We keep hearing from university optics groups that want to lift their own instruments over a field site, and I'd like us to build them a multirotor research drone, 50 a year. It carries a 1 kg instrument on a VESA 100 face (four M4 on a 100 mm square), plus the small M18, 12 V optical receiver they all use, looking straight down. The labs own 22.2 V, 8 Ah packs, 162 x 62 x 53 mm with XT90 plugs, so run it on those. I want at least 15 minutes of hover with the full payload. Ready to fly without payload it should stay under 7 kg.

One person drives it to the site. Packed, it has to stand in a case 550 x 550 mm inside and 800 mm high, and be set up without tools. Flying, it works from a 1.6 m pad, so keep it inside that. If one motor or its electronics quits, it should come down under control. It has to take a touch-down at 1.5 m/s, and a 30 N sideways knock at its highest point, because people will bump it. It needs satellite position and a compass that can be trusted, and the pilot must see at dusk which way it's facing. Dry weather only.

We're a small metalworking shop. There's no money for moulds or dies, nobody here laminates composites, and one person will do the assembly. Aim for $5,000 in parts and shop time, without the instrument.

# The design

**What the brief asks of the structure**

I budget 5.3 kg for the aircraft. In aluminium, with its leads, the parts come to an estimated 6.25 kg, so I size everything for 7.25 kg with payload, or 71 N. Steady control in wind calls for about twice that in thrust: 24 N from each of six rotors makes 144 N. The other cases are a touch-down at 1.5 m/s (½ x 7.25 x 1.5² = 8 J), 30 N at the antenna, and 20 N m on an open arm from careless handling.

**Decisions**

1. **Six rotors on a 1,000 mm circle.** Four would be cheaper, but losing one leaves a corner without lift. Eight, drawn to the full 1.6 m with 50 mm between discs, get 407 mm propellers against 500 mm for six. That is 12% less disc area, about 6% more hover power, and two more complete arms. I take six 450 mm propellers with 50 mm gaps, 1,450 mm overall.

2. **Two packs in parallel.** Hover takes 11.9 N a rotor, about 0.27 N m at 3,700 rpm, or 105 W at the shaft. Six rotors at 75% efficiency draw about 840 W. Two packs hold 355 Wh, and 80% of that lasts about 20 minutes. One pack, even with the lighter aircraft, lasts about 12. Full thrust also draws up to 6 x 19 = 114 A, too much for one 90 A plug.

3. **Arms that fold downward.** Fixed arms can't enter the case. Arms swung flat beside the hub would reach √(167² + 415²) = 447 mm from the centre, and the case's corner is at 389. Folded down, with the blades lying along the booms, the aircraft is about 470 mm across and 690 high. Every arm measures 415 mm from fold to tip, so it stands level on six tips.

4. **Aluminium airframe.** Carbon would be lighter, but nobody here laminates, and the 7 kg limit and the price both allow stock sheet and tube. Hub plates, cheeks, hanger and spider are 7075-T6; booms and machined blocks are 6061-T6.

5. **Booms of 22 x 22 x 1 mm tube.** Thrust bends a side boom with 24 x (355 − 58) = 7.1 N m at its stop, 13 MPa. Vibration is the harder question. If a boom is taken as clamped at the fold, with about 0.3 kg at its end, an end boom's first mode is near 54 Hz and a side boom's near 49; hover is 62 Hz, or 57 Hz without payload. A 28 mm tube would move them to 72–78 Hz, inside the band between hover and full thrust (88 Hz), and add about 125 g. I keep 22 mm and balanced rotors for now, but the resonance stays open.

6. **Fold and latch.** Each boom turns on a 5 mm shoulder bolt between two 1.5 mm cheeks. Three disc springs press acetal washers on it with 800 N: 800 x 0.2 x 7.4 mm x 2 = 2.4 N m of friction, so an unlatched arm stays where it is put. Thrust presses the boom up against a stop bar 58 mm out, with 24 x 355 / 58 = 147 N. Downward handling loads go to two 4 mm latch pins 80 mm out: 20 N m / 80 mm = 250 N. The pins wedge on a 10° ledge that takes up play, with a 6 to 14 N spring behind them. Either red knob frees the latch.

7. **Direct-drive motors.** The bought stator gives 330 rpm/V, hence 0.029 N m/A, and a 19 A limit gives the 0.55 N m that full thrust needs. The 40 A controllers have room to spare. A 4 mm shaft runs in two 4 x 11 x 4 bearings, and two clips carry thrust from the bell to the lower one. Dry use lets the motor stay open for cooling.

8. **Motor screwed metal to metal.** A milled seat plugs into the boom and also leads heat into it. The printed tip below carries only the lamp and serves as a foot.

9. **Folding blades.** Bought carbon pairs hinge on 4 mm shoulder screws, 20 mm from the axis. Spinning pulls them straight; a wave washer gives enough friction to hold them when stopped.

10. **The payload cage is also the landing gear.** Separate legs to land on would add parts and mass. Four posts on a 170 mm circle carry a 3 mm ring with the VESA face, and the receiver looks down through the plate below. A 15 mm rubber pad with an M4 stud screws into each post from below and holds the ring. Hanger and spider, both 4 mm, four rubber dampers and these pads must together give about 15 mm to turn 8 J into about 1,100 N; that travel is still to be measured. Taken as a free cantilever, an arm of a 3 mm spider would see 275 N x 58 mm / 29 mm³ = 550 MPa, above the alloy's 503 MPa yield; at 4 mm it sees 550 x (3/4)² = 309 MPa. The thicker arm bends about 4 mm less, and the pads, at an estimated 45 N/mm each, give back 275 / 45 = 6 mm.

11. **Mast for the antenna.** A 16 x 1 mm tube puts antenna and compass more than 150 mm from the packs' leads. A 30 N knock gives about 44 MPa at its lead hole.

12. **Lamps.** LEDs under each motor shine red on the front pair and blue on the other four.

**Power and leads**

- Each pack feeds the hub's FR4 board. Each controller has its own 30 A fuse, so a short in one arm leaves five flying.
- Three converters supply the flight controller, the computer, and the lamps with the receiver. The computer's 5 V also stands by for the flight controller.
- Folding draws 14 mm of cable round the pivot. Power leads keep this as a bow in the hub, thin cores as an arch between the cheeks. A printed bush and insert keep them off metal edges.

**Making 50 a year without moulds**

- Laser-cut sheet: hub plates, deck, autopilot plate, cheeks, propeller cap, hanger, spider, payload ring. The cheeks' pivot, dowel and stop holes are cut in one set-up on the mill, because they align the arm.
- Milled: root blocks, motor seats, yokes, latch slides; the payload plate is routed from ASA sheet.
- Turned: bells, stator carriers, flux rings, shafts, stops, knobs, pivot washers and sleeves.
- Sawn, then drilled or milled: booms, mast, posts.
- Printed in PA12: roofs, inserts, tips, bushes, mast foot, antenna holder, radio case. Lenses are printed in clear resin and tinted.
- Bought: stators, magnets, bearings, blades, controllers, avionics, dampers, landing pads, standoffs and shoulder screws.

**Assembly and service**

1. Build each motor so that no press force passes through the bearing balls, then screw it to its seat.
2. Draw controller and leads into the bare boom, then slide the insert in under them. The controller's plug won't pass afterwards.
3. Add seat and tip, and close the boom between its cheeks.
4. Build the cage; add the bottom plate and power board.
5. Bolt on the arms, red ones forward, and plug in their leads and those of the battery sockets.
6. Close the hub with the flight controller on its lid, then add deck, battery sockets and mast.
7. Plug in the flight controller through the deck's hatch and screw the computer over it.
8. Strap in the packs and fit the propellers last.

For service, the computer comes off to reach the flight controller's sockets. The battery sockets unscrew from the deck, so their leads stay plugged into the board.

**Check against the brief**

- 1 kg on VESA 100, with receiver: met for pattern and weight, with four M4 on a 100 mm square and 144 N of thrust for 71 N. The receiver stands 16 mm above the ring, so an instrument needs spacers, or an open middle with a slot for the receiver's leads, and it must stay under about 95 mm high, spacers included, to clear the leads below the spider. Whether the labs' instruments fit in that height is to be asked.
- The labs' packs: missed with their plain XT90 plugs. Two packs fit, but as drawn they need anti-spark XT90-S plugs. They have no fuse of their own and may be joined only within 0.3 V of each other. Each socket needs a fuse and a soft-start switch that closes only then and stays closed in flight, so that plain plugs will do; its heat is to be worked out at the plug's 90 A, as unlike packs don't halve the 114 A. The power board's XT60 plugs, rated 60 A, would carry 57 A each even with like packs, so 90 A plugs must replace them.
- 15 minutes: about 20 estimated; to be tested.
- Under 7 kg: 6.25 kg estimated without the new feet and pack switches, over my own budget; to be weighed with them.
- 1.6 m pad: met, 1,450 mm.
- Case: met without the new feet and the stand, about 470 mm across and 690 high; to be checked with them.
- Set-up without tools: no tool is needed, if the instrument stays screwed on in the case, but for one person it is missed. The folded tips reach about 240 mm below the cage, so the aircraft must be held or propped up while the arms swing. The case must hold a stand that grips the cage more than 240 mm up; its grip and packing are to be worked out, and it is to be tested for tipping as the arms open.
- One motor out: to be tested. With the opposite motor idling, four give 96 N against 71 N, but each opposite pair spins opposite ways, so they have no separate yaw control and it may turn as it descends. The flight controller must then hold roll and pitch and let the heading go; that control is to be worked out first.
- 1.5 m/s touch-down: to be tested. At 1,100 N the spider sees 309 of its 503 MPa, but that force rests on the 15 mm of travel still to be measured, and on four posts sharing it. The stress when one or two land first has yet to be calculated.
- 30 N knock: missed when it stands free, since 8 to 9 N at the antenna already tips it over (61 to 71 N x 60 mm / 464 mm, taken at the pads' centres). The mast itself is well inside its strength, at 44 of 276 MPa; printed foot and deck are to be tested. It needs plug-in feet, clear of the ground in a level touch-down, with tipping edges 390 mm from the centre: without its 1.9 kg of packs it weighs 43 N, and 30 x 464 / 43 = 324 mm, plus a fifth for lean and estimates. Their mass, packing and load in a tilted touch-down are to be worked out.
- Satellite position and compass: fitted; compass error is to be tested under full current. The two screws 15 mm from the puck's centre, the bolt 17 mm below it and its nut are brass, since steel that near would pull the compass off.
- Facing at dusk: lamps fitted; visible range to be tested.
- Dry weather: met; nothing is sealed against rain.
- $5,000: not costed. Stock metal, printed nylon, bought blades and no moulds serve it. Quotes and timed hours on a first build must settle it, and also whether one person can assemble 50 a year.

Two more weak spots remain. The arms' first mode lies just under hover speed, so blade balance matters. The mode must be measured on a built arm, and if it meets the 57 to 62 Hz of hover, the boom's section must change. The aircraft also stands on four pads whose centres put the tipping edge only 60 mm from its middle; with its centre of mass about 210 mm up, it tips at about 16° until it has those feet.

**Narrow stance, unguarded packs**

The plug-in feet, the pack switches, the board's 90 A plugs and the stand aren't in the model that follows yet, and they hold up its release.

design.py (build123d, millimetres) builds the pieces and their assembly, and ends with product, the parts list, where each made piece names the folder of its shop programs. Its other words: bodies: what moves as one, the first standing still; joins: how the copies of a body hold; joints: a tree, each at 0 in the pose drawn; stops: copies that meet at the end of a range; springs: their two ends; cables: drawn only; order: each copy with the way it comes from, and how far; show: about six seconds of the product at work; carries: the load of its use; yearly: how many are made in a year; spec: the ratings, loads, sizes and flows of such a product; drives: what moves each axis; tools: tool points with their payload; balances: it walks, flies, swims or balances. Part 1 of 3:

FILE: design.py
"""Research hexacopter: six folding booms, six direct-drive rotors, two packs, an antenna mast and a hung instrument plate."""
import math

from build123d import *


# ---- Layout. In the hub's frame x is forward, y is left, and z = 0 is the plane of the booms' axes.
NOSE, MOTOR_R, SWEEP = -150, 500, 3.5
END_REACH, SIDE_REACH = 335, 355  # fold axis to rotor axis; the side arms start further in
LEG = 415  # fold axis to the end of the tip, alike for all arms
FOLD = 90  # downward
# bearing of the rotor from the nose, sweep of the boom, reach, spin (+ anticlockwise), lamp, heading of the blades from the nose
ARMS = [(30, SWEEP, END_REACH, 1, "Red", 97), (90, -SWEEP, SIDE_REACH, -1, "Blue", 78), (150, -SWEEP, END_REACH, 1, "Blue", 91),
        (210, SWEEP, END_REACH, -1, "Blue", 143), (270, SWEEP, SIDE_REACH, 1, "Blue", 102), (330, -SWEEP, END_REACH, -1, "Red", 27)]
M3, M4, M3_CLEAR, M4_CLEAR, PILOT, TAPPING_CLEAR, SCREW_BOSS = 3, 4, 3.4, 4.5, 2.3, 3.2, 6
PRINT_PLAY = 0.4  # 0.2 for the print and 0.2 for a raw tube
DOWEL, DOWEL_SEAT, DOWEL_HOLE = (3, 6), 2.98, 3.02  # ISO 2338 m6: pressed into the root block, a push fit in cheek and plate
SHOULDER, SHOULDER_HOLE, SHOULDER_HEAD, SHOULDER_KEY, SHOULDER_THREAD = 3.98, 4.02, (7, 3), (2, 1.5), 5.5  # shoulder screws 4 h8 with an M3 end

# ---- Hub
HUB_T, PLATE_T, HUB_H, HUB_HALF, LOBE_HALF, LOBE_X, WING_X, PLATE_R, WAIST_R = 1.5, 1.2, 30, 56, 19, (-49, -26), (38, -90), 4, 20
COLUMNS = [(x, s * y) for x, y in ((108, 19), (66, 43), (15, 72), (-58, 72), (-66, 43)) for s in (1, -1)]  # the first pair carries the mast
STANDOFF_D, STANDOFF_AF, STUD_L, DECK_RISE = 6, 5.5, 6, 45
HUB_TOP = HUB_H / 2 + HUB_T
DECK_Z = HUB_TOP + DECK_RISE
DECK_TOP = DECK_Z + PLATE_T
# windows: centre x, centre y, length, width; those off the centre line stand on both sides
LEAD_WINDOW, HATCH = (86, 0, 28, 62), (0, 0, 68, 38)  # for the packs' leads; over the flight controller's sockets
BOTTOM_WINDOWS = [(0, 0, 32, 44), (43, 0, 28, 36), (-43, 0, 28, 36), (100, 0, 30, 24), (-102, 0, 26, 36), (-4, 38, 52, 16), (-22, 69, 56, 30)]
TOP_WINDOWS = [(0, 0, 40, 70), (47, 0, 28, 64), (-47, 0, 28, 64), LEAD_WINDOW, (-92, 0, 38, 56), (-22, 65, 56, 40)]
DECK_WINDOWS = [HATCH, (48, 0, 14, 44), (-53, 0, 16, 64), (0, 40, 76, 16), (50, 87, 54, 60), (-35, 87, 32, 60), (-68, 99, 20, 36), (0, 98, 22, 36)]
WINDOW_R = 6
DECK_X, DECK_HALF, TRAY_X, TRAY_HALF = (-86, 118), 44, 84, 125

# ---- Supply and avionics
PACK, PACK_Y, PACK_R = (162, 62, 53), 91, 3
PAD, STRAP_W, STRAP_T, BUCKLE = (156, 58, 4), 20, 1.5, (24, 3, 12)
PACK_Z, PACK_WRAP = DECK_TOP + PAD[2], (5, 0.6)  # the shrink wrap laps each end so far, and is so thick
BALANCE_PLUG, BALANCE_AT = (10, 24, 15), (99, 45, 54)  # from the middle of the pack's underside
XT90_AT, XT90_BODY, XT90_FLANGE, XT90_SCREWS, XT90_POLES, XT90_PLUG_H, XT90_GRIP = (94, 32), (22, 11, 17), (41, 14, 4), 32, 11, 16, 0.04  # XT90E panel socket
XT90_NOSE = 5  # it goes in from below, so that the deck lifts off it and its leads stay plugged into the board
POWER_BOARD, POWER_BOARD_R, BOARD_HOLES, BOARD_HOLE, BOARD_RISE = (96, 84, 2), 4, 45, 3.2, 10
BOARD_Z = -HUB_H / 2 + BOARD_RISE
# mouths of the board's plugs: x, y, heading. XT30 to the six controllers, XT60 from the two packs
DRIVE_PLUGS = [(54, 29, 0), (-24, 48, 90), (-54, 29, 180), (-54, -29, 180), (-24, -48, -90), (54, -29, 0)]
PACK_PLUGS, CONTACT_DEEP = [(48, 11.5, 0), (48, -11.5, 0)], 13
SIGNAL_PLUGS = [(20, 36, 0), (-8, 36, 0), (-42, 16.5, 90), (-42, -16.5, 90), (-8, -36, 0), (20, -36, 0)]  # JST GH, upright
AUTOPILOT_PLUG, COMPUTER_PLUG, PAYLOAD_PLUG, GH_PITCH = (-42, 0, 90), (6, 36, 0), (6, -36, 0), 1.25  # JST GH, upright
AUTOPILOT, TAPE_T, MOUNT_D, MOUNT_H, MOUNT_DEEP, MOUNT_GRID = (84, 44, 16), 1, 8, 13, 4.5, (54, 56)
CARRIER_Z = HUB_TOP + MOUNT_H
COMPUTER, COMPUTER_HOLES, COMPUTER_FOOT = (70, 56, 16), (58, 48), 2.5  # screwed on from above: it is the lid of the hatch
CLINCH_SHANK, CLINCH_BODY = (4.2, 0.9), (6.3, 1.5)  # self-clinching nut M3
BUTTON_X, BUTTON_D, BUTTON_HEAD, BUTTON_DEPTH, BUTTON_NUT = -74, 12, (14, 1.5), 18, (14, 3)

# ---- Arm root. In an arm's frame the origin is on the fold axis and x runs out along the boom.
ROOT_X, ROOT_W, ROOT_R, ROOT_WINDOW, ROOT_WINDOW_R, ROOT_VENT, ROOT_BORE = (-54, -24), 27, 1, (22, 16), 4.5, 14, (8, 19)
BUSH_WALL, BUSH_LIP, BUSH_PLAY = 1, 1.5, 0.3
CORE, SIDE_THREAD = {M3: 2.5, M4: 3.3}, 7
ROOT_SCREWS = [(x, y) for x in (-44, -34) for y in (-7, 7)]
ROOT_DOWELS = ROOT_SCREWS[::3]  # underneath, two of the four are dowels
CHEEK_SCREWS = [(x, z) for x in (-50, -28) for z in (-11.5, 11.5)]
CHEEK_DOWELS = [(sum(ROOT_X) / 2, z) for _, z in CHEEK_SCREWS[:2]]
DOWEL_SLOT = DOWEL_HOLE + 0.4  # the lower dowel locates the cheek; the upper one clocks it, in a slot that points at the lower
CHEEK_T, CHEEK_TOP, CHEEK_BELLY = 1.5, 26, -25
CHEEK_Y = ROOT_W / 2 + CHEEK_T
CHEEK_RELIEF = 0.3  # the cheek's root stays clear of both hub plates, which seat on the root block alone
CHEEK_SLOT, CHEEK_HOLES, STOP_HOLE = ((42, 7), (66, -4), 4), [(25, -9, 7), (45, -9, 7), (44, -19, 6), (61, -17, 7)], 3.1
BOOM, BOOM_WALL, BOOM_R, BOOM_TAIL, BOOM_SHORT = 22, 1, 1.5, 7, 25
BORE = BOOM - 2 * BOOM_WALL
STOPS = [(58, (BOOM + STANDOFF_D) / 2), (-(BOOM + STANDOFF_D) / 2, -17)]  # the boom meets the first in flight, the second when folded
ROOF_X, ROOF_T, ROOF_SKIN, ROOF_GAP, ROOF_HALF, ROOF_SCREWS = (-2, 66), 3, 1.2, 9, 16.5, [(6, 21), (44, 21)]
PIVOT_D, PIVOT_PLAY, PIVOT_HEAD, PIVOT_THREAD, PIVOT_NECK, PIVOT_KEY = 5, 0.04, (9, 4), 7, 1, (3, 2.5)  # shoulder screw 5 f9 in an H8 bore
# Friction hinge: the lock nut squeezes three nested disc springs by 0.15, 800 N. Two acetal washers then hold 2.4 N m, twice the arm's weight,
#   so that an unlatched arm stays where it is put and never falls on its stop; and the boom has no play sideways
PIVOT_L, DISC_SPRING, DISC_SPRINGS, DISC_SQUEEZE, NUT_WASHER = 32, (10, 5.2, 0.5, 0.25), 3, 0.15, (10, 5.3, 1)  # DIN 2093 A 10: outside, bore, thickness, cone
PIVOT_Y = CHEEK_Y + DISC_SPRINGS * DISC_SPRING[2] + DISC_SPRING[3] - DISC_SQUEEZE
WASHER_D, WASHER_T, WASHER_BORE, WASHER_RECESS = 18, (ROOT_W - BOOM) / 2, 5.2, (11, 0.3)  # they rub on their rims only
CRUSH_SLEEVE = (8, 5.1, BORE - 0.2)  # between the boom's walls
LATCH_X, LATCH_Z, LATCH_TRAVEL, PIN_L, SLOT_W, JAW, WEDGE = 80, -2, 7, 16, 4.2, 3, 10
LATCH_RESERVE = 1.5  # the spring can drive the pins so much further up the ledge, which takes up 0.26 of play or wear
SLOT_Z = LATCH_Z - (SLOT_W - SHOULDER) / 2  # the pins bear on the slots' upper edge
FLANK = [(73, -21.5), (79, -13.5)]  # 65 degrees or more to the pins' way, so that they ride over it even dry
KNOB_D, KNOB_L, KNOB_Y, KNOB_RECESS = 11, 10, 16, 7.5
SLIDE, SLIDE_Z, SLIDE_NOSE, SLIDE_TAIL, SLIDE_BACK, SLIDE_PLAY = (44, 12, 12), -9.7, 8, 3, 1.5, 0.2  # long, so that one knob alone frees it
KNOB_SEAT = SLIDE[1] / 2 + PIN_L - KNOB_Y  # each knob stops against its pin's head
SPRING_D, SPRING_WIRE, SPRING_COILS, SPRING_L, SPRING_FREE = 6.5, 0.7, 10, 22, 28
SPRING_X = LATCH_X + SLIDE_NOSE / 2
SOCKET_TAIL, SOCKET_END, SOCKET_WALL, CHANNEL_Z, CHANNEL_R = 8, 118, 1.2, 5.3, 4
SOCKET_SIDE_SCREW = 113
VENT_D, VENT_BREAK, VENT_PITCH, VENT_ROWS = 4.5, 0.3, 9, ((130, 8), (214, 6))
VENTS = [x + VENT_PITCH * k for x, count in VENT_ROWS for k in range(count)]
ESC, ESC_X, ESC_SCREWS = (46, 9, 16), 182, 32
TIP_SCREWS, TIP_SCREW_Z, TIP_BOLTS = (21, 43), -2, (5, 43)  # back from the boom's end: through its sides into the motor seat, and from below through the tip

# ---- Boom tip and motor. The origin is on the rotor axis, in the plane of the booms' axes.
TIP_T, TIP_END_W, TIP_RAMP, TIP_GROOVE, TIP_LAND, TIP_WASHER = 9, 18, (50, 12), 10.5, 2, (9, 3.2, 0.8)  # a foot that carries the lamp, and no flight load
PLUG, PLUG_L, PLUG_WALL, PLUG_BOSS, PLUG_LEVELS, PLUG_R, COLLAR = 19.7, 47, 1, 6, (1.5, -5), 4.2, 2.5  # the motor seat's end in the boom
PLUG_CHAMFER = 0.5  # on its four long edges, clear of the tube's round inside corners
MOTOR_PCD, BOSS_D, MOTOR_SCREW_Z, MOTOR_PILOT = 25, 7, 6, (14, 1.5)  # motor foot: four M3 on a 25 circle, round a spigot
MOTOR_SCREWS = [(sx * MOTOR_PCD / 8 ** 0.5, sy * MOTOR_PCD / 8 ** 0.5) for sx, sy in ((1, 1), (-1, 1), (-1, -1), (1, -1))]
LENS_D, LENS_WALL, LAMP_D, LAMP_T, LAMP_Z, LAMP_SOCKET_X, LEAD_GAP = 44, 1.5, 40, 1.6, -PRINT_PLAY, -14, 10
LENS_CLOSE, LENS_CLEAR = BOSS_D + PRINT_PLAY, 8.2  # one of the tip's bosses locates the lens, the opposite one clocks it in a slot, and the other two pass free
SEAT_D, SEAT_H, SEAT_BORE, SEAT_POCKET = 44, 9, MOTOR_PILOT[0] + 0.04, 33
CARRIER_FOOT = SEAT_H - MOTOR_PILOT[1]
AIR_R, SPOKE_W, AIR_CORNER = (9.5, 20.5), 6.5, 2.8
BASE_D, BASE_TOP, INLET_D, INLET_Z = 45, 16.5, 4, 12.8
INLET_ANGLES = [90 * k + s * 17 for k in range(4) for s in (1, -1)]
TUBE_D, TUBE_TOP, SHOULDER_D, TUBE_BORE = 14.96, 37.5, 17, 9
BEARING, BEARING_SEAT = (4, 11, 4), 10.985  # 694ZZ C3 in an N7 seat, with retaining compound against the heat
STATOR_D, STATOR_BORE, STACK_Z, STACK, SLOTS, COIL_END = 40, 15, 20.5, 14, 18, 2.6
AIR_GAP, MAGNET_T, POLES = 0.4, 1.5, 24
CAN_D, CAN_Z = 46, (17.3, 36.5)
CAN_BORE = STATOR_D + 2 * (AIR_GAP + MAGNET_T)
GLUE = 0.08
BELL_FLOOR, BELL_TOP, BELL_CROWN, BELL_BROW, SPIGOT_Z, SPIGOT_BORE, BELL_VENTS = 38, 40, 42, 35, 34.8, 41, (6, 15, 10)
PROP_SEAT_D, PROP_SEAT_Z, PROP_SCREWS = 18, 47, 12  # propeller seat: 4 pilot, two M3 at 12
SHAFT_D, SHAFT_Z, SHAFT_HOLE, SHIM, CLIP = 4, (4.5, 53), 3.97, (6, 0.5), (3.2, 7, 0.6)  # DIN 6799 clips; the shims are picked for 0.05 of end float
CLIP_GROOVE, CLIP_RECESS = 0.7, (7.6, 1.2)
CLIP_Z = (CARRIER_FOOT - SHIM[1] - CLIP[2], PROP_SEAT_Z)  # thrust passes from the bell through both clips to the lower bearing

# ---- Propeller, 450 x 155
BLADE_BOLT_R, BLADE_ROOT_W, BLADE_ROOT_T, BLADE_ROOT_END, BLADE_HOLE = 20, 16, 4.5, 31, 4.05
# Each blade swings on a shoulder screw. A wave washer holds 0.03 N m, enough for its weight; spinning pulls it straight
SLIP_WASHER, WAVE_WASHER, WAVE_GAP = (12, 4.2, 0.5), (14, 8.2, 0.15, 0.8), 0.6  # outside, bore, thickness, height; unloaded it stands 1.08 high
WAVE_SPIGOT = (8, 0.3)  # on the yoke; it centres the wave washer
BLADE_GAP = WAVE_GAP + BLADE_ROOT_T + SLIP_WASHER[2]
BLADE_SWING = 180 - math.degrees(math.asin((PROP_SEAT_D + BLADE_ROOT_W) / 2 / BLADE_BOLT_R))  # until it meets the yoke's boss
YOKE_T, CAP_T = 2.4, 2
BLADE_Z = PROP_SEAT_Z + YOKE_T + WAVE_GAP + BLADE_ROOT_T / 2
CAP_Z = PROP_SEAT_Z + YOKE_T + BLADE_GAP
# radius, leading edge, trailing edge, angle, thickness at the edges, height of the crown
BLADE_ROWS = [(28, 7, -7, 0, 3.2, 0.3), (34, 7.5, -7.5, 3, 3, 0.6), (42, 10, -12, 12, 2, 1.8), (52, 13.5, -19, 19, 0.9, 2.8), (64, 16, -23.5, 20, 0.5, 3),
              (80, 17, -24.5, 17.1, 0.4, 2.9), (100, 16.5, -23.5, 13.9, 0.4, 2.6), (125, 15, -21, 11.2, 0.4, 2.2), (150, 13, -18.5, 9.3, 0.4, 1.8),
              (175, 11, -15.5, 8, 0.4, 1.5), (195, 9.5, -13.5, 7.2, 0.4, 1.2), (212, 7.5, -11, 6.6, 0.4, 1), (225, 4.5, -8, 6.3, 0.4, 0.7)]

# ---- Mast. It leans forward from its foot; places along it count from its lower end.
MAST_D, MAST_WALL, MAST_L, MAST_LEAN, MAST_AT, MAST_BOLTS = 16, 1, 172, 15, (148, 86), (13, 163)
MAST_LEAD_AT, MAST_LEAD_HOLE, GROMMET = 49, 5, (8, 3, 1.5)  # the radios' leads loop in here; grommet: flange, bore, lip
FOOT_X, FOOT_W, FOOT_T, FOOT_SOCKET, FOOT_FLOOR = (72, 114), 28, 9, 26, 3
STRUT_W, STRUT_WALL, POWDER_HOLES, POWDER_D = 14, 2, [(98, 82), (126, 94)], 5  # a box, against knocks from the side
FOOT_SCREWS = [(x, y) for x in (78, 108) for y in (-9.5, 9.5)]
SLEEVE_D, SLEEVE_FLAT, HOLDER_SOCKET, HOLDER_D, HOLDER_T = 22, 20, 17, 38, 3
CASE, CASE_AT, CASE_WALL, CASE_R, CASE_SCREWS = (22, 52, 88), 107, 1.5, 4, (26, 76)
CASE_SLOT, CASE_VENTS, CASE_LEAD_HOLE = (-3.5, -17, 2.5, 28), (3, -18, 3.5, 8, 4), 5  # across, along, width, length; across, along, diameter, pitch, count
RADIO, RADIO_Y, RADIO_Z = (13, 13, 42), 15.5, -31
WHIP_AT, WHIP_L, WHIP_D = (6.5, 23.7), 31, 1.1  # the receiver's two aerials stand in the case's corners, either side of the mast and 16 clear of it
FLUTES, FLUTE_D = (-30, 0, 30, 150, 180, 210), 2.5
ANTENNA_AT, ANTENNA_D, ANTENNA_H, ANTENNA_SCREWS, ANTENNA_LAMP = (194, 260), 62, 15, 30, (15, 21, 6)
AERIAL_AT, AERIAL_D, AERIAL_L, SMA_D, SMA_NUT, LUG_T = (171, 97), 11, 76, 6.35, (8, 2), 4  # SMA bulkhead, 1/4-36

# ---- Payload cage
DAMPERS = [(x, y) for x in (72, -72) for y in (26, -26)]
DAMPER_D, DAMPER_H, DAMPER_DEEP = 15, 15, 4  # stock M4 buffer mounts
HANGER_WASHER = (9, 4.3, 0.8)  # ISO 7089: it keeps the screw's tip off the floor of the damper's thread
# Hanger and spider are also the landing springs: their arms taper with the moment, and bear a touch-down at 1.5 m/s
HANGER_T, HANGER_R, HANGER_ARM, SPACER_PCD, SPACER_L = 4, 23, (24, 11), 36, 20
SPIDER_T, SPIDER_R, SPIDER_ARM, LEAD_HOLE = 4, 24, (23, 11), 12
CAGE_GROMMET = (16, 9, 1.5)  # round the optical head's leads: flange, bore, lip
POST, POST_PCD, POST_POCKET, POST_POCKET_R, POST_THREAD, POST_DRILL, POST_WASHER = (10, 14, 108), 170, (8.5, 11, 70), 3.5, 13.5, 16, (12, 4.3, 1)
LANDING_PAD = (15, 15, 13)  # stock M4 stud buffers: outside, height, stud. They hold the ring on the posts, and give way in a touch-down
RING_T, RING_W, DISC_D, DISC_T, LUG_D, RIM_PCD, RIM_PITCH = 3, 8.5, 172, 3, 14, 162, 22.5
RIM_SCREWS = [RIM_PITCH * k for k in range(16) if k % 4]
PAYLOAD_SQUARE, PAYLOAD_LUG = 100, 10  # payload face on top of the ring: four M4 on a 100 square, VESA 100
DIMPLE_D, DIMPLE_DEEP, DIMPLE_RINGS = 12, 1.5, ((30, 8), (48, 12), (65, 16))
SENSOR_D, SENSOR_HOLE, SENSOR_FLANGE, SENSOR_H, SENSOR_NUT = 18, 18.5, (30, 2), 22, (24, 4)
HANGER_Z = -HUB_TOP - DAMPER_H - HANGER_T
SPIDER_Z = HANGER_Z - SPACER_L - SPIDER_T
RING_Z = SPIDER_Z - POST[2] - RING_T
DISC_Z = RING_Z - DISC_T
ARM_Z = LANDING_PAD[1] - DISC_Z  # it stands on the pads under the four posts

UP, DOWN = (Align.CENTER, Align.CENTER, Align.MIN), (Align.CENTER, Align.CENTER, Align.MAX)
CUT = Mode.SUBTRACT
LEFT, RIGHT, FLIP, OUT = Rot(-90, 0, 0), Rot(90, 0, 0), Rot(180, 0, 0), Rot(0, 90, 0)  # turn a piece's z to +y, -y, -z, +x
HUB = Pos(0, 0, ARM_Z) * Rot(0, 0, NOSE)
ROOTS = [Rot(0, 0, bearing) * Pos(MOTOR_R, 0, 0) * Rot(0, 0, sweep) * Pos(-reach, 0, 0) for bearing, sweep, reach, *_ in ARMS]
MAST = Pos(MAST_AT[0], 0, MAST_AT[1]) * Rot(0, MAST_LEAN, 0)


def grid(x, y):
    return [(sx * x / 2, sy * y / 2) for sx in (1, -1) for sy in (1, -1)]


def ring(radius, angles):
    return [(radius * math.cos(math.radians(a)), radius * math.sin(math.radians(a))) for a in angles]


def spot(place, x, y, z=0):
    return (place * Pos(x, y, z)).position


def turned(*profile):
    """A solid of revolution about z, from (diameter, z) corners."""
    with BuildPart() as part:
        with BuildSketch(Plane.XZ):
            Polygon(*[(d / 2, z) for d, z in profile], align=None)
        revolve(axis=Axis.Z)
    return part.part


def flat(sketch, thickness):
    with BuildPart() as part:
        extrude(sketch, amount=thickness, dir=(0, 0, 1))
    return part.part


# ---------------------------------------------------------------- hub
def windows(rows):
    with BuildSketch() as sketch:
        for x, y, length, width in rows:
            with Locations(*{(x, y), (x, -y)}):
                RectangleRounded(length, width, WINDOW_R)
    return sketch.sketch


def hub_sketch(rows, dowels=()):
    corners = []
    for root, (bearing, _, reach, *_) in zip(ROOTS, ARMS):
        lobe = [spot(root, x, s * LOBE_HALF) for x, s in ((LOBE_X[0], -1), (LOBE_X[1], -1), (LOBE_X[1], 1), (LOBE_X[0], 1))]
        lobe = [(p.X, p.Y) for p in lobe]
        if reach == SIDE_REACH:  # the side arms stand on wings
            side = 1 if bearing < 180 else -1
            lobe[0], lobe[3] = [(x, side * HUB_HALF) for x in WING_X[::side]]
        corners += lobe
    with BuildSketch() as sketch:
        Polygon(*corners, align=None)
        fillet([v for v in sketch.vertices() if abs(v.X - WING_X[0]) > 0.01], PLATE_R)
        fillet([v for v in sketch.vertices() if abs(v.X - WING_X[0]) < 0.01], WAIST_R)
        add(windows(rows), mode=CUT)
        with Locations(*[spot(root, x, y) for root in ROOTS for x, y in ROOT_SCREWS if (x, y) not in dowels], *COLUMNS):
            Circle(M3_CLEAR / 2, mode=CUT)
        for x, y in dowels:
            with Locations(*[spot(root, x, y) for root in ROOTS]):
                Circle(DOWEL_HOLE / 2, mode=CUT)
    return sketch.sketch


def make_bottom_plate():
    with BuildPart() as plate:
        with BuildSketch():
            add(hub_sketch(BOTTOM_WINDOWS, ROOT_DOWELS))
            with Locations(*grid(BOARD_HOLES, BOARD_HOLES)):
                Circle(M3_CLEAR / 2, mode=CUT)
            with Locations(*DAMPERS):
                Circle(M4_CLEAR / 2, mode=CUT)
        extrude(amount=HUB_T)
    return plate.part


def make_top_plate():
    with BuildPart() as plate:
        with BuildSketch():
            add(hub_sketch(TOP_WINDOWS))
            with Locations(*grid(*MOUNT_GRID)):
                Circle(M3_CLEAR / 2, mode=CUT)
        extrude(amount=HUB_T)
    return plate.part


def make_deck():
    with BuildPart() as deck:
        with BuildSketch() as sketch:
            half = [(DECK_X[1], DECK_HALF), (TRAY_X, DECK_HALF + 10), (TRAY_X, TRAY_HALF), (DECK_X[0], TRAY_HALF)]
            Polygon(*half, *[(x, -y) for x, y in half[::-1]], align=None)
            fillet(sketch.vertices(), WINDOW_R)
            add(windows(DECK_WINDOWS), mode=CUT)
            with Locations(*[(0, s * (PACK_Y + way * (PACK[1] / 2 + 2.5))) for s in (1, -1) for way in (1, -1)]):
                RectangleRounded(STRAP_W + 4, 5, 1.5, mode=CUT)  # a slot and a notch for each strap
            with Locations(*COLUMNS, *FOOT_SCREWS):
                Circle(M3_CLEAR / 2, mode=CUT)
            with Locations(*grid(*COMPUTER_HOLES)):
                Circle(CLINCH_SHANK[0] / 2, mode=CUT)
            with Locations((XT90_AT[0], XT90_AT[1]), (XT90_AT[0], -XT90_AT[1])):
                RectangleRounded(XT90_BODY[0] + 0.6, XT90_BODY[1] + 0.6, 1.5, mode=CUT)
                with GridLocations(XT90_SCREWS, 0, 2, 1):
                    Circle(M3_CLEAR / 2, mode=CUT)
            with Locations((BUTTON_X, 0)):
                Circle(BUTTON_D / 2 + 0.1, mode=CUT)
        extrude(amount=PLATE_T)
    return deck.part


def make_autopilot_plate():
    with BuildPart() as plate:
        with BuildSketch():
            RectangleRounded(MOUNT_GRID[0] + 10, MOUNT_GRID[1] + 10, 5)
            add(windows([(0, 0, 34, 26), (0, 33, 34, 20)]), mode=CUT)
            with Locations(*grid(*MOUNT_GRID)):
                Circle(M3_CLEAR / 2, mode=CUT)
        extrude(amount=PLATE_T)
    return plate.part


def make_autopilot_tape():
    with BuildPart() as tape:
        with BuildSketch():
            RectangleRounded(MOUNT_GRID[0] + 8, AUTOPILOT[1] - 2, 3)
        extrude(amount=TAPE_T)
    return tape.part


def make_battery_pad():
    with BuildPart() as pad:
        with BuildSketch():
            RectangleRounded(PAD[0], PAD[1], WINDOW_R)
            with Locations(*[(x, y - PACK_Y) for x, y in COLUMNS if y > HUB_HALF]):
                Circle(4, mode=CUT)  # the deck's screws lie 2.3 under the pack, and come out with the pad in place
        extrude(amount=PAD[2])
    return pad.part


def make_lead_bush():
    """Lines the top plate's window where the packs' leads pass"""
    long, wide = (size - BUSH_PLAY for size in LEAD_WINDOW[2:])
    with BuildPart() as bush:
        with BuildSketch():
            RectangleRounded(long, wide, WINDOW_R)
        extrude(amount=-HUB_T - BUSH_LIP)
        chamfer(bush.edges().group_by(Axis.Z)[0], 0.3)
        with BuildSketch():
            RectangleRounded(long + 4 * BUSH_LIP, wide + 4 * BUSH_LIP, WINDOW_R + 2 * BUSH_LIP)
        extrude(amount=BUSH_LIP)
        with BuildSketch():
            RectangleRounded(long - 2 * BUSH_LIP, wide - 2 * BUSH_LIP, WINDOW_R - BUSH_LIP)
        extrude(amount=HUB_T + BUSH_LIP, both=True, mode=CUT)
        for end in (0, -1):
            fillet(bush.faces().sort_by(Axis.Z)[end].inner_wires()[0].edges(), BUSH_WALL)
    return bush.part


def make_power_board():
    with BuildPart() as board:
        with BuildSketch():
            RectangleRounded(*POWER_BOARD[:2], POWER_BOARD_R)
            with Locations(*grid(BOARD_HOLES, BOARD_HOLES)):
                Circle(BOARD_HOLE / 2, mode=CUT)
        extrude(amount=POWER_BOARD[2])
    return board.part


# ---------------------------------------------------------------- arm root and fold
def tapped_both_ends():
    """The hole for a cheek screw on each side: drilled through, and tapped from both ends."""
    half = [(0, ROOT_W / 2), (M3, ROOT_W / 2), (M3, ROOT_W / 2 - SIDE_THREAD), (CORE[M3], ROOT_W / 2 - SIDE_THREAD)]
    return turned(*half, *[(d, -z) for d, z in half[::-1]])


def make_root_block():
    """Stands on its inner end, as it is milled: x is the arm's down, z the arm's outward."""
    length = ROOT_X[1] - ROOT_X[0]
    with BuildPart() as block:
        with BuildSketch():
            RectangleRounded(HUB_H, ROOT_W, ROOT_R)
            RectangleRounded(ROOT_WINDOW[1], ROOT_WINDOW[0], ROOT_WINDOW_R, mode=CUT)  # the boom's cables pass here
            with GridLocations(ROOT_BORE[1], 0, 2, 1):
                Circle(ROOT_BORE[0] / 2, mode=CUT)  # for lightness
        extrude(amount=length)
        for x, y in ROOT_SCREWS:
            with Locations(Pos(0, y, x - ROOT_X[0]) * OUT):
                Cylinder(M3 / 2, HUB_H / 2, align=DOWN, mode=CUT)
                Cylinder((DOWEL_SEAT if (x, y) in ROOT_DOWELS else M3) / 2, HUB_H / 2, align=UP, mode=CUT)
        with Locations(*[Pos(z, 0, x - ROOT_X[0]) * LEFT for x, z in CHEEK_DOWELS]):
            Cylinder(DOWEL_SEAT / 2, ROOT_W, mode=CUT)  # reamed through in one go, so that both cheeks' pivot holes lie in line
        with Locations(*[Pos(z, 0, x - ROOT_X[0]) * LEFT for x, z in CHEEK_SCREWS]):
            add(tapped_both_ends(), mode=CUT)
        with Locations(Pos(0, 0, length / 2) * LEFT):
            Cylinder(ROOT_VENT / 2, ROOT_W, mode=CUT)
    return block.part


def make_cable_bush():
    """Lines the root block's window, so that the cables don't chafe as the arm folds"""
    wide, high = (size - BUSH_PLAY for size in ROOT_WINDOW)
    with BuildPart() as bush:
        with BuildSketch():
            RectangleRounded(high, wide, ROOT_WINDOW_R)
        extrude(amount=ROOT_X[1] - ROOT_X[0])
        chamfer(bush.edges().group_by(Axis.Z)[-1], 0.3)
        with BuildSketch():
            RectangleRounded(high + 2 * BUSH_LIP, wide + 2 * BUSH_LIP, ROOT_WINDOW_R + BUSH_LIP)
        extrude(amount=-BUSH_LIP)
        with BuildSketch():
            RectangleRounded(high - 2 * BUSH_WALL, wide - 2 * BUSH_WALL, ROOT_WINDOW_R - BUSH_WALL)
        extrude(amount=ROOT_X[1] - ROOT_X[0], both=True, mode=CUT)
        fillet(bush.faces().sort_by(Axis.Z)[0].inner_wires()[0].edges(), BUSH_WALL)
    return bush.part


def ledge(x):
    """The height of the cheek's ledge. The latch pins wedge on it, lock themselves, and press the boom up against its stop."""
    return LATCH_Z - SHOULDER / 2 / math.cos(math.radians(WEDGE)) - (x - LATCH_X) * math.tan(math.radians(WEDGE))


def make_cheek():
    """Lies flat: y is the arm's up."""
    jaw, throat, gap, root = LATCH_X + JAW, LATCH_X - LATCH_RESERVE - 0.5, SLOT_W + 0.4, HUB_H / 2 - CHEEK_RELIEF
    with BuildPart() as cheek:
        with BuildSketch():
            with BuildLine():
                FilletPolyline((throat, ledge(throat) + gap), (LATCH_X, ledge(throat) + gap), (LATCH_X, 7), (ROOF_X[1] - 1, CHEEK_TOP), (ROOF_X[0], CHEEK_TOP), (LOBE_X[1] + 2, root),
                               (ROOT_X[0], root), (ROOT_X[0], -root), (LOBE_X[1] + 3, -root), (-16, CHEEK_BELLY), (48, CHEEK_BELLY),
                               *FLANK, (jaw, ledge(jaw) - 1.8), (jaw, ledge(jaw)), (throat, ledge(throat)), radius=1)
                ThreePointArc((throat, ledge(throat)), (throat - gap / 2, ledge(throat) + gap / 2), (throat, ledge(throat) + gap))
            make_face()
            SlotArc(Edge.make_line(*CHEEK_SLOT[:2]), CHEEK_SLOT[2], mode=CUT)
            Circle(PIVOT_D / 2, mode=CUT)
            with Locations((sum(ROOT_X) / 2, 0)):
                Circle(ROOT_VENT / 2, mode=CUT)  # over the root block's vent
            with Locations(CHEEK_DOWELS[1]):
                SlotOverall(DOWEL_SLOT, DOWEL_HOLE, rotation=90, mode=CUT)
            for places, d in ((CHEEK_SCREWS, M3_CLEAR), (CHEEK_DOWELS[:1], DOWEL_HOLE), (STOPS, STOP_HOLE), (ROOF_SCREWS, TAPPING_CLEAR), *[([(x, z)], d) for x, z, d in CHEEK_HOLES]):
                with Locations(*places):
                    Circle(d / 2, mode=CUT)
        extrude(amount=CHEEK_T)
    return cheek.part


def make_roof():
    length, middle = ROOF_X[1] - ROOF_X[0], sum(ROOF_X) / 2
    with BuildPart() as roof:
        with Locations((middle, 0, CHEEK_TOP)):
            Box(length, 2 * ROOF_HALF, ROOF_T, align=UP)
        chamfer(roof.edges().group_by(Axis.Z)[-1], 1.2)
        with Locations((middle, 0, CHEEK_TOP)):
            Box(length - 4, ROOT_W - 2, ROOF_T - ROOF_SKIN, align=UP, mode=CUT)
        for x, z in ROOF_SCREWS:
            with BuildSketch(Plane.XZ):
                with Locations((x, z)):
                    Circle(3.5)
                    Rectangle(7, CHEEK_TOP + 2 - z, align=(Align.CENTER, Align.MIN))
                    Circle(PILOT / 2, mode=CUT)
            extrude(amount=ROOT_W / 2 - 0.1, both=True)
        with Locations((middle, 0, CHEEK_TOP + ROOF_T - ROOF_SKIN)):
            Box(length - 4, ROOF_GAP, CHEEK_TOP, align=DOWN, mode=CUT)  # between the screws' tips
    return roof.part


def make_stop():
    with BuildPart() as stop:
        Cylinder(STANDOFF_D / 2, ROOT_W)
        chamfer(stop.edges().filter_by(GeomType.CIRCLE), 0.3)
        add(tapped_both_ends(), mode=CUT)
    return stop.part


def shoulder_screw(d, length, thread, thread_length, head, key):
    (across, high), neck, end = head, -length - PIVOT_NECK, -length - thread_length
    with BuildPart() as bolt:
        add(turned((0, high), (across - 0.6, high), (across, high - 0.3), (across, 0), (d, 0), (d, 0.1 - length), (d - 0.2, -length), (0.75 * thread, -length), (0.75 * thread, neck),
                   (thread, neck), (thread, end + 0.4), (thread - 0.8, end), (0, end)))
        with BuildSketch(Plane.XY.offset(high)):
            RegularPolygon(key[0] / 2, 6, major_radius=False)
        extrude(amount=-key[1], mode=CUT)
    return bolt.part


def make_pivot_bolt():
    return shoulder_screw(PIVOT_D - PIVOT_PLAY, PIVOT_L, M4, PIVOT_THREAD, PIVOT_HEAD, PIVOT_KEY)


def make_latch_pin():
    return shoulder_screw(SHOULDER, PIN_L, M3, SHOULDER_THREAD, SHOULDER_HEAD, SHOULDER_KEY)


def make_disc_spring():
    outside, bore, thickness, cone = DISC_SPRING
    return turned((outside, 0), (outside, thickness), (bore, thickness + cone), (bore, cone))


def washer(outside, bore, thickness):
    with BuildPart() as part:
        Cylinder(outside / 2, thickness, align=UP)
        Cylinder(bore / 2, thickness, align=UP, mode=CUT)
    return part.part


def make_pivot_washer():
    recess, deep = WASHER_RECESS
    return turned((WASHER_BORE, deep), (recess, deep), (recess, 0), (WASHER_D, 0), (WASHER_D, WASHER_T), (recess, WASHER_T), (recess, WASHER_T - deep), (WASHER_BORE, WASHER_T - deep))


def make_pivot_sleeve():
    return washer(*CRUSH_SLEEVE)


def latch_slot(width):
    with BuildSketch(Plane.XZ) as slot:
        with Locations((LATCH_X + (LATCH_TRAVEL - LATCH_RESERVE) / 2, SLOT_Z)):
            SlotCenterToCenter(LATCH_TRAVEL + LATCH_RESERVE, width)
    return slot.sketch


def boom(reach):
    end = reach - BOOM_SHORT
    with BuildPart() as tube:
        with BuildSketch(Plane.YZ.offset(-BOOM_TAIL)):
            RectangleRounded(BOOM, BOOM, BOOM_R)
            RectangleRounded(BORE, BORE, BOOM_R - BOOM_WALL, mode=CUT)
        extrude(amount=BOOM_TAIL + end)
        extrude(latch_slot(SLOT_W), amount=BOOM, both=True, mode=CUT)
        with Locations(LEFT):
            Cylinder(PIVOT_D / 2, BOOM, mode=CUT)
        with Locations(Pos(SOCKET_SIDE_SCREW, 0, LATCH_Z) * LEFT, *[Pos(end - x, 0, TIP_SCREW_Z) * LEFT for x in TIP_SCREWS]):
            Cylinder(TAPPING_CLEAR / 2, BOOM, mode=CUT)
        with Locations(*[Pos(ESC_X + s * ESC_SCREWS / 2, 0, 0) * RIGHT for s in (1, -1)]):
            Cylinder(TAPPING_CLEAR / 2, BOOM, align=UP, mode=CUT)
        with Locations(*[Pos(x, 0, -BOOM / 2) * FLIP for x in VENTS]):  # cooling air for the controller; the rims are broken, as a hand grips the boom here
            CounterSinkHole(VENT_D / 2, VENT_D / 2 + VENT_BREAK, BOOM / 2, counter_sink_angle=90)
        with Locations(*[(end - x, 0) for x in TIP_BOLTS]):
            Cylinder(TAPPING_CLEAR / 2, BOOM, align=DOWN, mode=CUT)
    return tube.part


def make_end_boom():
    return boom(END_REACH)


def make_side_boom():
    return boom(SIDE_REACH)


def make_boom_insert():
    """Guides the latch, seats its spring, and carries the cables over pivot, latch and the tube's sawn end"""
    size, wall, way = BORE - PRINT_PLAY, SOCKET_WALL, SLIDE[1] / 2 + SLIDE_PLAY
    back, front = SPRING_X - SLIDE[0] - LATCH_RESERVE - PRINT_PLAY, SPRING_X + LATCH_TRAVEL + 1

    def below(x0, x1, y0, y1):
        """A pocket from the underside up to the channel's floor, on both sides."""
        with Locations(*[((x0 + x1) / 2, s * (y0 + y1) / 2, CHANNEL_Z - wall) for s in (1, -1)]):
            Box(x1 - x0, y1 - y0, BORE, align=DOWN, mode=CUT)

    with BuildPart() as insert:
        with BuildSketch(Plane.YZ.offset(-SOCKET_TAIL)):
            RectangleRounded(size, size, 1)
        extrude(amount=SOCKET_TAIL + SOCKET_END)
        chamfer(insert.faces().sort_by(Axis.X)[-1].edges(), 0.6)
        with BuildSketch(Plane.XZ):  # the channel's floor is rounded where the cables bend as the arm folds
            with Locations((-SOCKET_TAIL, CHANNEL_Z - CHANNEL_R)):
                Rectangle(SOCKET_TAIL + SOCKET_END, BORE, align=Align.MIN)
            with Locations((SOCKET_END / 2, CHANNEL_Z - BORE / 2)):
                RectangleRounded(SOCKET_END + 2 * SOCKET_TAIL, BORE, CHANNEL_R, mode=CUT)
        extrude(amount=size / 2 - wall, both=True, mode=CUT)
        for pocket in [(CRUSH_SLEEVE[0] / 2 + wall, back - wall, 0, size), (back, front, 0, way), (back, front, way + wall, size), (back + 14, LATCH_X - 8, 0, size),
                       (front + wall, SOCKET_SIDE_SCREW - SCREW_BOSS / 2, SPRING_D / 2 + PRINT_PLAY + wall, size)]:
            below(*pocket)
        with Locations(*[(x, 0, LATCH_Z - SPRING_D / 2 - PRINT_PLAY - wall) for x in (0, SOCKET_END)]):
            Box(2 * (SOCKET_END - front - wall), size - 4 * wall, BORE, align=DOWN, mode=CUT)
        with Locations(Pos(SPRING_X, 0, LATCH_Z) * OUT):
            Cylinder(SPRING_D / 2 + PRINT_PLAY, SPRING_L, align=UP, mode=CUT)
        extrude(latch_slot(SLOT_W + 2 * PRINT_PLAY), amount=BOOM, both=True, mode=CUT)
        with Locations(LEFT):
            Cylinder((CRUSH_SLEEVE[0] + PRINT_PLAY / 2) / 2, BOOM, mode=CUT)
        with Locations(Pos(SOCKET_SIDE_SCREW, 0, LATCH_Z) * LEFT):
            Cylinder(PILOT / 2, BOOM, mode=CUT)
    return insert.part


def make_latch_slide():
    """A bridge on two feet; the origin is under its nose, below the pins. It runs greased, as do the cheeks' flanks"""
    long, wide, high = SLIDE
    with BuildPart() as slide:
        with Locations((SLIDE_NOSE / 2, 0)):
            Box(long, wide, high, align=(Align.MAX, Align.CENTER, Align.MIN))
        with Locations((-SLIDE_NOSE / 2, 0)):
            Box(long - SLIDE_NOSE - SLIDE_TAIL, wide, high - SLIDE_BACK, align=(Align.MAX, Align.CENTER, Align.MIN), mode=CUT)
        with Locations(Pos(0, 0, LATCH_Z - SLIDE_Z) * LEFT):
            Cylinder(M3 / 2, wide, mode=CUT)
    return slide.part


def make_latch_knob():
    return turned((SHOULDER_HOLE, 0), (KNOB_D - 1, 0), (KNOB_D, 0.5), (KNOB_D, KNOB_L - 1), (KNOB_D - 2, KNOB_L), (KNOB_RECESS, KNOB_L), (KNOB_RECESS, KNOB_SEAT), (SHOULDER_HOLE, KNOB_SEAT))


def make_latch_spring():
    return washer(SPRING_D, SPRING_D - 2 * SPRING_WIRE, SPRING_L)


# ---------------------------------------------------------------- boom tip and lamp
def tip(reach):
    end, root, top = LEG - reach, -BOOM_SHORT, -BOOM / 2
    with BuildPart() as part:
        with BuildSketch(Plane.XY.offset(top)):
            half = [(root - TIP_RAMP[0], BOOM / 2), (MOTOR_PCD / 2, BOOM / 2), (MOTOR_PCD + 5, TIP_END_W / 2), (end, TIP_END_W / 2)]
            Polygon(*[(x, -y) for x, y in half], *half[::-1], align=None)
            with Locations(*MOTOR_SCREWS):
                Circle(BOSS_D / 2 + 1)
        extrude(amount=-TIP_T)
        chamfer(part.faces().sort_by(Axis.X)[-1].edges(), 1.5)
        with BuildSketch(Plane.XZ):  # the bar runs out under the boom
            Polygon((root - TIP_RAMP[0], top - TIP_LAND), (root - TIP_RAMP[0], top - TIP_T), (root - TIP_RAMP[1], top - TIP_T), align=None)
        extrude(amount=BOOM, both=True, mode=CUT)
        with BuildSketch(Plane.XY.offset(top)):
            SlotCenterPoint(((MOTOR_PCD - 2 + end - 10) / 2, 0), (end - 10, 0), TIP_END_W - 2 * TIP_LAND)
            with Locations((8, 0)):
                Rectangle(46, TIP_GROOVE)
        extrude(amount=TIP_LAND - TIP_T, mode=CUT)
        with Locations((root - sum(TIP_BOLTS) / 2, 0, top)):
            Box(20, BOOM - 6, 2 * TIP_LAND + 1, mode=CUT)
        with Locations((root, 0, top)):
            Box(COLLAR, BOOM, BOOM_WALL, align=(Align.MIN, Align.CENTER, Align.MIN))  # standing on the tips, the boom's end bears on this heel
        with Locations(*[(root - x, 0, top - TIP_LAND) for x in TIP_BOLTS]):
            Cylinder(M3_CLEAR / 2, 2 * TIP_LAND, mode=CUT)
            Cylinder((TIP_WASHER[0] + PRINT_PLAY) / 2, TIP_T, align=DOWN, mode=CUT)
        with Locations(*[(x, y, LAMP_Z - LAMP_T) for x, y in MOTOR_SCREWS]):
            Cylinder(BOSS_D / 2, LAMP_Z - LAMP_T - top, align=DOWN)
            Cylinder(PILOT / 2, 10, align=DOWN, mode=CUT)
    return part.part


def make_end_tip():
    return tip(END_REACH)


def make_side_tip():
    return tip(SIDE_REACH)


def make_lens():
    high, inside = BOOM / 2 - PRINT_PLAY, LENS_D - 2 * LENS_WALL
    with BuildPart() as lens:
        add(turned((0, 0), (LENS_D - 5, 0), (LENS_D, 2.5), (LENS_D, high), (inside, high), (inside, 3.1), (inside - 3.2, LENS_WALL), (0, LENS_WALL)))
        with BuildSketch():
            with Locations(MOTOR_SCREWS[0]):
                Circle(LENS_CLOSE / 2)
            with Locations(MOTOR_SCREWS[2]):
                SlotOverall(LENS_CLEAR, LENS_CLOSE, rotation=45)
            with Locations(*MOTOR_SCREWS[1::2]):
                Circle(LENS_CLEAR / 2)
        extrude(amount=LENS_WALL, mode=CUT)
        with Locations((-LENS_D / 2, 0, 3.5)):
            Box(8, LEAD_GAP, high, align=UP, mode=CUT)  # the lamp's lead
    return lens.part


def make_lamp_board():
    with BuildPart() as board:
        with BuildSketch():
            Circle(LAMP_D / 2)
            with Locations(*MOTOR_SCREWS):
                Circle(BOARD_HOLE / 2, mode=CUT)
        extrude(amount=LAMP_T)
    return board.part


# ---------------------------------------------------------------- motor
def air_windows():
    with BuildSketch() as sketch:
        Circle(AIR_R[1])
        Circle(AIR_R[0], mode=CUT)
        for angle in (45, -45):
            Rectangle(SEAT_D, SPOKE_W, rotation=angle, mode=CUT)
        fillet(sketch.vertices(), AIR_CORNER)
    return sketch.sketch


def seat_sketch():
    with BuildSketch() as sketch:
        Circle(SEAT_D / 2)
        Rectangle(BOOM_SHORT + PLUG_L, PLUG, align=(Align.MAX, Align.CENTER))
        fillet([v for v in sketch.vertices() if -SEAT_D / 2 < v.X < 0], PLUG_R)
        chamfer(sketch.vertices().group_by(Axis.X)[0], 0.5)
    return sketch.sketch


def plug_pockets():
    """The hollows of the seat's plug, each with the height of its floor: the full width above the screws, the leads' channel, and two bays between the screws' bosses."""
    root, wide, (first, second) = -BOOM_SHORT, PLUG - 2 * PLUG_WALL, TIP_SCREWS
    beyond = root - PLUG_L - PLUG_R
    rows = [(beyond, root, wide, PLUG_LEVELS[0]), (beyond, -AIR_R[0], LEAD_GAP, PLUG_LEVELS[1]),
            (root - second + PLUG_BOSS / 2, root - first - PLUG_BOSS / 2, wide, -PLUG / 2), (root - first + PLUG_BOSS / 2, root - TIP_BOLTS[0] - PLUG_BOSS / 2, wide, -PLUG / 2)]
    return [(Pos((x0 + x1) / 2, 0) * RectangleRounded(x1 - x0, width, PLUG_R, mode=Mode.PRIVATE), floor) for x0, x1, width, floor in rows]


def seat_windows():
    return [face for face in air_windows().faces() if face.center().X > -1]

def make_motor_seat():
    """Motor and boom are both screwed to it metal on metal; it also leads the stator's heat into the boom."""
    root, pockets, openings = -BOOM_SHORT, plug_pockets(), seat_windows()
    with BuildPart() as seat:
        extrude(seat_sketch(), amount=BOOM / 2, both=True)
        for x, align, low, high in ((root + COLLAR, Align.MIN, 0, SEAT_H), (root, Align.MAX, -PLUG / 2, PLUG / 2), (0, Align.CENTER, -PLUG / 2, BOOM / 2)):
            for z, side in ((low, Align.MAX), (high, Align.MIN)):  # the disc, the plug, and the collar between them that stops on the boom's end
                with Locations((x, 0, z)):
                    Box(4 * PLUG_L, 2 * SEAT_D, BOOM, align=(align, Align.CENTER, side), mode=CUT)
        with BuildSketch(Plane.YZ.offset(root + COLLAR)):  # the plug's chamfers run out through the collar
            Rectangle(2 * BOOM, 2 * BOOM)
            RegularPolygon(PLUG - PLUG_CHAMFER, 4, mode=CUT)
        extrude(amount=-COLLAR - PLUG_L, mode=CUT)
        for pocket, floor in pockets:
            extrude(Pos(0, 0, floor) * pocket, amount=BOOM, mode=CUT)
        extrude(openings, amount=SEAT_H, mode=CUT)
        Cylinder(SEAT_BORE / 2, SEAT_H, align=UP, mode=CUT)
        Cylinder(SEAT_POCKET / 2, MOTOR_SCREW_Z, align=UP, mode=CUT)
        with Locations(*MOTOR_SCREWS):
            Cylinder(BOARD_HOLE / 2, SEAT_H, align=UP, mode=CUT)
        with Locations(*[Pos(root - x, 0, TIP_SCREW_Z) * LEFT for x in TIP_SCREWS]):
            Cylinder(M3 / 2, PLUG, mode=CUT)
        with Locations(*[(root - x, 0) for x in TIP_BOLTS]):
            Cylinder(M3 / 2, PLUG, mode=CUT)
    return seat.part


def make_stator_carrier():
    seat, wide, pilot, foot = BEARING_SEAT, BEARING[2], MOTOR_PILOT[0], CARRIER_FOOT
    with BuildPart() as carrier:
        add(turned((seat + 0.6, foot), (pilot - 0.6, foot), (pilot, foot + 0.3), (pilot, SEAT_H), (BASE_D - 0.8, SEAT_H), (BASE_D, SEAT_H + 0.4), (BASE_D, BASE_TOP), (SHOULDER_D, BASE_TOP), (SHOULDER_D, STACK_Z), (TUBE_D, STACK_Z),
                   (TUBE_D, TUBE_TOP - 0.4), (TUBE_D - 0.8, TUBE_TOP), (seat + 0.6, TUBE_TOP), (seat, TUBE_TOP - 0.3), (seat, TUBE_TOP - wide), (TUBE_BORE, TUBE_TOP - wide),
                   (TUBE_BORE, foot + wide), (seat, foot + wide), (seat, foot + 0.3)))
        extrude(air_windows(), amount=BASE_TOP, mode=CUT)
        with Locations(*MOTOR_SCREWS):
            Cylinder(M3 / 2, BASE_TOP, align=UP, mode=CUT)
        with Locations(*[Rot(0, 0, angle) * Pos(BASE_D / 2, 0, INLET_Z) * OUT for angle in INLET_ANGLES]):
            Cylinder(INLET_D / 2, 8, mode=CUT)
    return carrier.part


def make_bell():
    spigot, (count, radius, d) = CAN_BORE - GLUE, BELL_VENTS
    with BuildPart() as bell:
        add(turned((SHAFT_HOLE, BELL_FLOOR + 0.3), (SHAFT_HOLE + 0.6, BELL_FLOOR), (SPIGOT_BORE, BELL_FLOOR), (SPIGOT_BORE, SPIGOT_Z), (spigot - 0.6, SPIGOT_Z), (spigot, SPIGOT_Z + 0.3), (spigot, CAN_Z[1]),
                   (CAN_D, CAN_Z[1]), (CAN_D, BELL_TOP - 1.2), (CAN_D - 2.4, BELL_TOP), (BELL_BROW, BELL_TOP), (PROP_SEAT_D, BELL_CROWN), (PROP_SEAT_D, PROP_SEAT_Z - 0.3),
                   (PROP_SEAT_D - 0.6, PROP_SEAT_Z), (SHAFT_HOLE, PROP_SEAT_Z)))
        with PolarLocations(radius, count):
            Cylinder(d / 2, PROP_SEAT_Z, align=UP, mode=CUT)
        with GridLocations(0, PROP_SCREWS, 1, 2):
            Cylinder(M3 / 2, PROP_SEAT_Z, align=UP, mode=CUT)
    return bell.part


def make_flux_ring():
    return washer(CAN_D, CAN_BORE, CAN_Z[1] - CAN_Z[0])


def make_shaft():
    low, high = SHAFT_Z
    grooves = [corner for z in CLIP_Z for corner in ((SHAFT_D, z), (CLIP[0], z), (CLIP[0], z + CLIP_GROOVE), (SHAFT_D, z + CLIP_GROOVE))]
    return turned((0, low), (SHAFT_D - 0.6, low), (SHAFT_D, low + 0.3), *grooves, (SHAFT_D, high - 0.3), (SHAFT_D - 0.6, high), (0, high))


def make_stator_stack():
    with BuildPart() as stack:
        with BuildSketch():
            Circle(STATOR_D / 2)
            Circle(STATOR_D / 2 - 1, mode=CUT)
            with PolarLocations(STATOR_D / 2, SLOTS, 180 / SLOTS):
                Rectangle(4, 1.6, mode=CUT)
            with PolarLocations(15, SLOTS):
                Rectangle(9, 2)
            Circle(11.5)
            Circle(STATOR_BORE / 2, mode=CUT)
        extrude(amount=STACK)
    return stack.part


def make_windings():
    with BuildPart() as coils:
        with BuildSketch(Plane.YZ.offset(12.6)):
            with Locations((0, STACK / 2)):
                SlotOverall(STACK + 2 * COIL_END, 4.2, rotation=90)
                Rectangle(2, STACK, mode=CUT)
        coil = extrude(amount=6.2, mode=Mode.PRIVATE)
        with PolarLocations(0, SLOTS):
            add(coil)
        with Locations((0, 0, -1.8)):
            add(washer(27, 22, 1.4))  # the wires from coil to coil
    return coils.part


def make_magnet_ring():
    with BuildPart() as magnets:
        with BuildSketch():
            Circle((CAN_BORE - GLUE) / 2)
            Circle(STATOR_D / 2 + AIR_GAP, mode=CUT)
            with PolarLocations(STATOR_D / 2 + AIR_GAP, POLES):
                Rectangle(2, 1, mode=CUT)
        extrude(amount=STACK)
    return magnets.part


def make_inner_ring():
    return washer(6.4, BEARING[0], BEARING[2])


def make_outer_ring():
    return washer(BEARING[1], 6.5, BEARING[2])  # with its balls and shields


def make_clip():
    with BuildPart() as clip:
        add(washer(CLIP[1], CLIP[0], CLIP[2]))
        with Locations((CLIP[1] / 2, 0)):
            Box(CLIP[1], 2.7, CLIP[2], align=UP, mode=CUT)
    return clip.part


# ---------------------------------------------------------------- propeller
def blade_section(x, lead, trail, angle, edge, crown):
    """Flat below and crowned above, with an upright land at both edges."""
    def at(y, z):
        return Vector(x, y, z + y * math.tan(math.radians(angle)))
    top = [at(lead + (trail - lead) * s, edge / 2 + crown * h) for s, h in ((0, 0), (0.06, 0.45), (0.16, 0.82), (0.33, 1), (0.55, 0.86), (0.78, 0.5), (1, 0))]
    low = [top[-1], at(trail, -edge / 2), at(lead, -edge / 2), top[0]]
    return Wire([Edge.make_spline(top, parameters=[0, 0.06, 0.16, 0.33, 0.55, 0.78, 1]), *[Edge.make_line(a, b) for a, b in zip(low, low[1:])]])


def make_anticlockwise_blade():
    """Carbon over a foam core, with a lined bush in its eye; sold in matched and balanced pairs."""
    with BuildPart() as blade:
        with BuildSketch():
            with Locations((BLADE_BOLT_R, 0)):
                Circle(BLADE_ROOT_W / 2)
                Rectangle(BLADE_ROOT_END - BLADE_BOLT_R, BLADE_ROOT_W, align=(Align.MIN, Align.CENTER))
                Circle(BLADE_HOLE / 2, mode=CUT)
        extrude(amount=BLADE_ROOT_T / 2, both=True)
        loft([Face(blade_section(*row)) for row in BLADE_ROWS])
    return blade.part


def make_clockwise_blade():
    with BuildPart() as blade:
        add(mirror(make_anticlockwise_blade(), Plane.XZ, mode=Mode.PRIVATE))
    return blade.part


def yoke_sketch():
    with BuildSketch() as sketch:
        SlotCenterToCenter(2 * BLADE_BOLT_R, BLADE_ROOT_W - 2)
        Circle(PROP_SEAT_D / 2 + 1)
        fillet([v for v in sketch.vertices() if abs(v.X) < BLADE_BOLT_R / 2], 5)
        with GridLocations(2 * BLADE_BOLT_R, 0, 2, 1):
            Circle(SHOULDER_HOLE / 2, mode=CUT)
        with GridLocations(0, PROP_SCREWS, 1, 2):
            Circle(BOARD_HOLE / 2, mode=CUT)
    return sketch.sketch


def make_yoke():
    with BuildPart() as yoke:
        extrude(yoke_sketch(), amount=YOKE_T)
        with GridLocations(2 * BLADE_BOLT_R, 0, 2, 1):
            Cylinder(WAVE_SPIGOT[0] / 2, YOKE_T + WAVE_SPIGOT[1], align=UP)
            Cylinder(SHOULDER_HOLE / 2, YOKE_T + BLADE_GAP, align=UP, mode=CUT)
        Cylinder(PROP_SEAT_D / 2, YOKE_T + BLADE_GAP, align=UP)
        Cylinder(SHOULDER_HOLE / 2, YOKE_T + BLADE_GAP, align=UP, mode=CUT)
        Cylinder(CLIP_RECESS[0] / 2, CLIP_RECESS[1], align=UP, mode=CUT)
        with GridLocations(0, PROP_SCREWS, 1, 2):
            Cylinder(BOARD_HOLE / 2, YOKE_T + BLADE_GAP, align=UP, mode=CUT)
    return yoke.part


def make_propeller_cap():
    return flat(yoke_sketch(), CAP_T)


def make_blade_bolt():
    """Its shoulder is as long as the hub is high, so that the nut seats on it and can't pinch the blade."""
    return shoulder_screw(SHOULDER, YOKE_T + BLADE_GAP + CAP_T, M3, SHOULDER_THREAD, SHOULDER_HEAD, SHOULDER_KEY)


def make_wave_washer():
    outside, bore, thickness, high = WAVE_WASHER
    wave = (high - thickness) / 2

    def rim(d):
        return Edge.make_spline([(x, y, wave * (1 + math.cos(3 * math.atan2(y, x)))) for x, y in ring(d / 2, range(0, 360, 15))], periodic=True)

    with BuildPart() as part:
        extrude(Face.make_surface_from_curves(rim(bore), rim(outside)), amount=thickness, dir=(0, 0, 1))
    return part.part


# ---------------------------------------------------------------- mast
def make_mast():
    with BuildPart() as mast:
        add(washer(MAST_D, MAST_D - 2 * MAST_WALL, MAST_L))
        with Locations(*[Pos(0, 0, s) * LEFT for s in MAST_BOLTS]):
            Cylinder(BOARD_HOLE / 2, MAST_D + 1, mode=CUT)
        with Locations(Pos(0, 0, MAST_LEAD_AT) * LEFT):
            Cylinder(MAST_LEAD_HOLE / 2, MAST_D + 1, mode=CUT)
    return mast.part


def make_grommet():
    """As it lies on the mast's wall; the origin is on the mast's axis."""
    flange, bore, lip = GROMMET
    with BuildPart() as grommet:
        Cylinder(MAST_D / 2 + lip, flange + 2)
        Cylinder(MAST_D / 2 - MAST_WALL - lip, flange + 2, mode=CUT)
        with Locations(LEFT):
            Cylinder(flange / 2, MAST_D, align=UP, mode=Mode.INTERSECT)
        with BuildPart(mode=CUT):
            add(Pos(0, 0, -flange) * washer(MAST_D, MAST_D - 2 * MAST_WALL, 2 * flange))
            with Locations(LEFT):
                Cylinder(MAST_LEAD_HOLE / 2, MAST_D, align=UP, mode=CUT)
        with Locations(LEFT):
            Cylinder(bore / 2, MAST_D, align=UP, mode=CUT)
    return grommet.part


def sleeve_cuts(bolt):
    """What a sleeve on the mast loses: the bolt's hole, and flats for its head and nut."""
    with BuildPart() as cuts:
        with Locations(Pos(0, 0, bolt) * LEFT):
            Cylinder(M3_CLEAR / 2, 2 * SLEEVE_D)
        with Locations(*[Pos(0, 0, bolt) * way * Pos(0, 0, SLEEVE_FLAT / 2) for way in (LEFT, RIGHT)]):
            Cylinder(5, 3, align=UP)
    return cuts.part
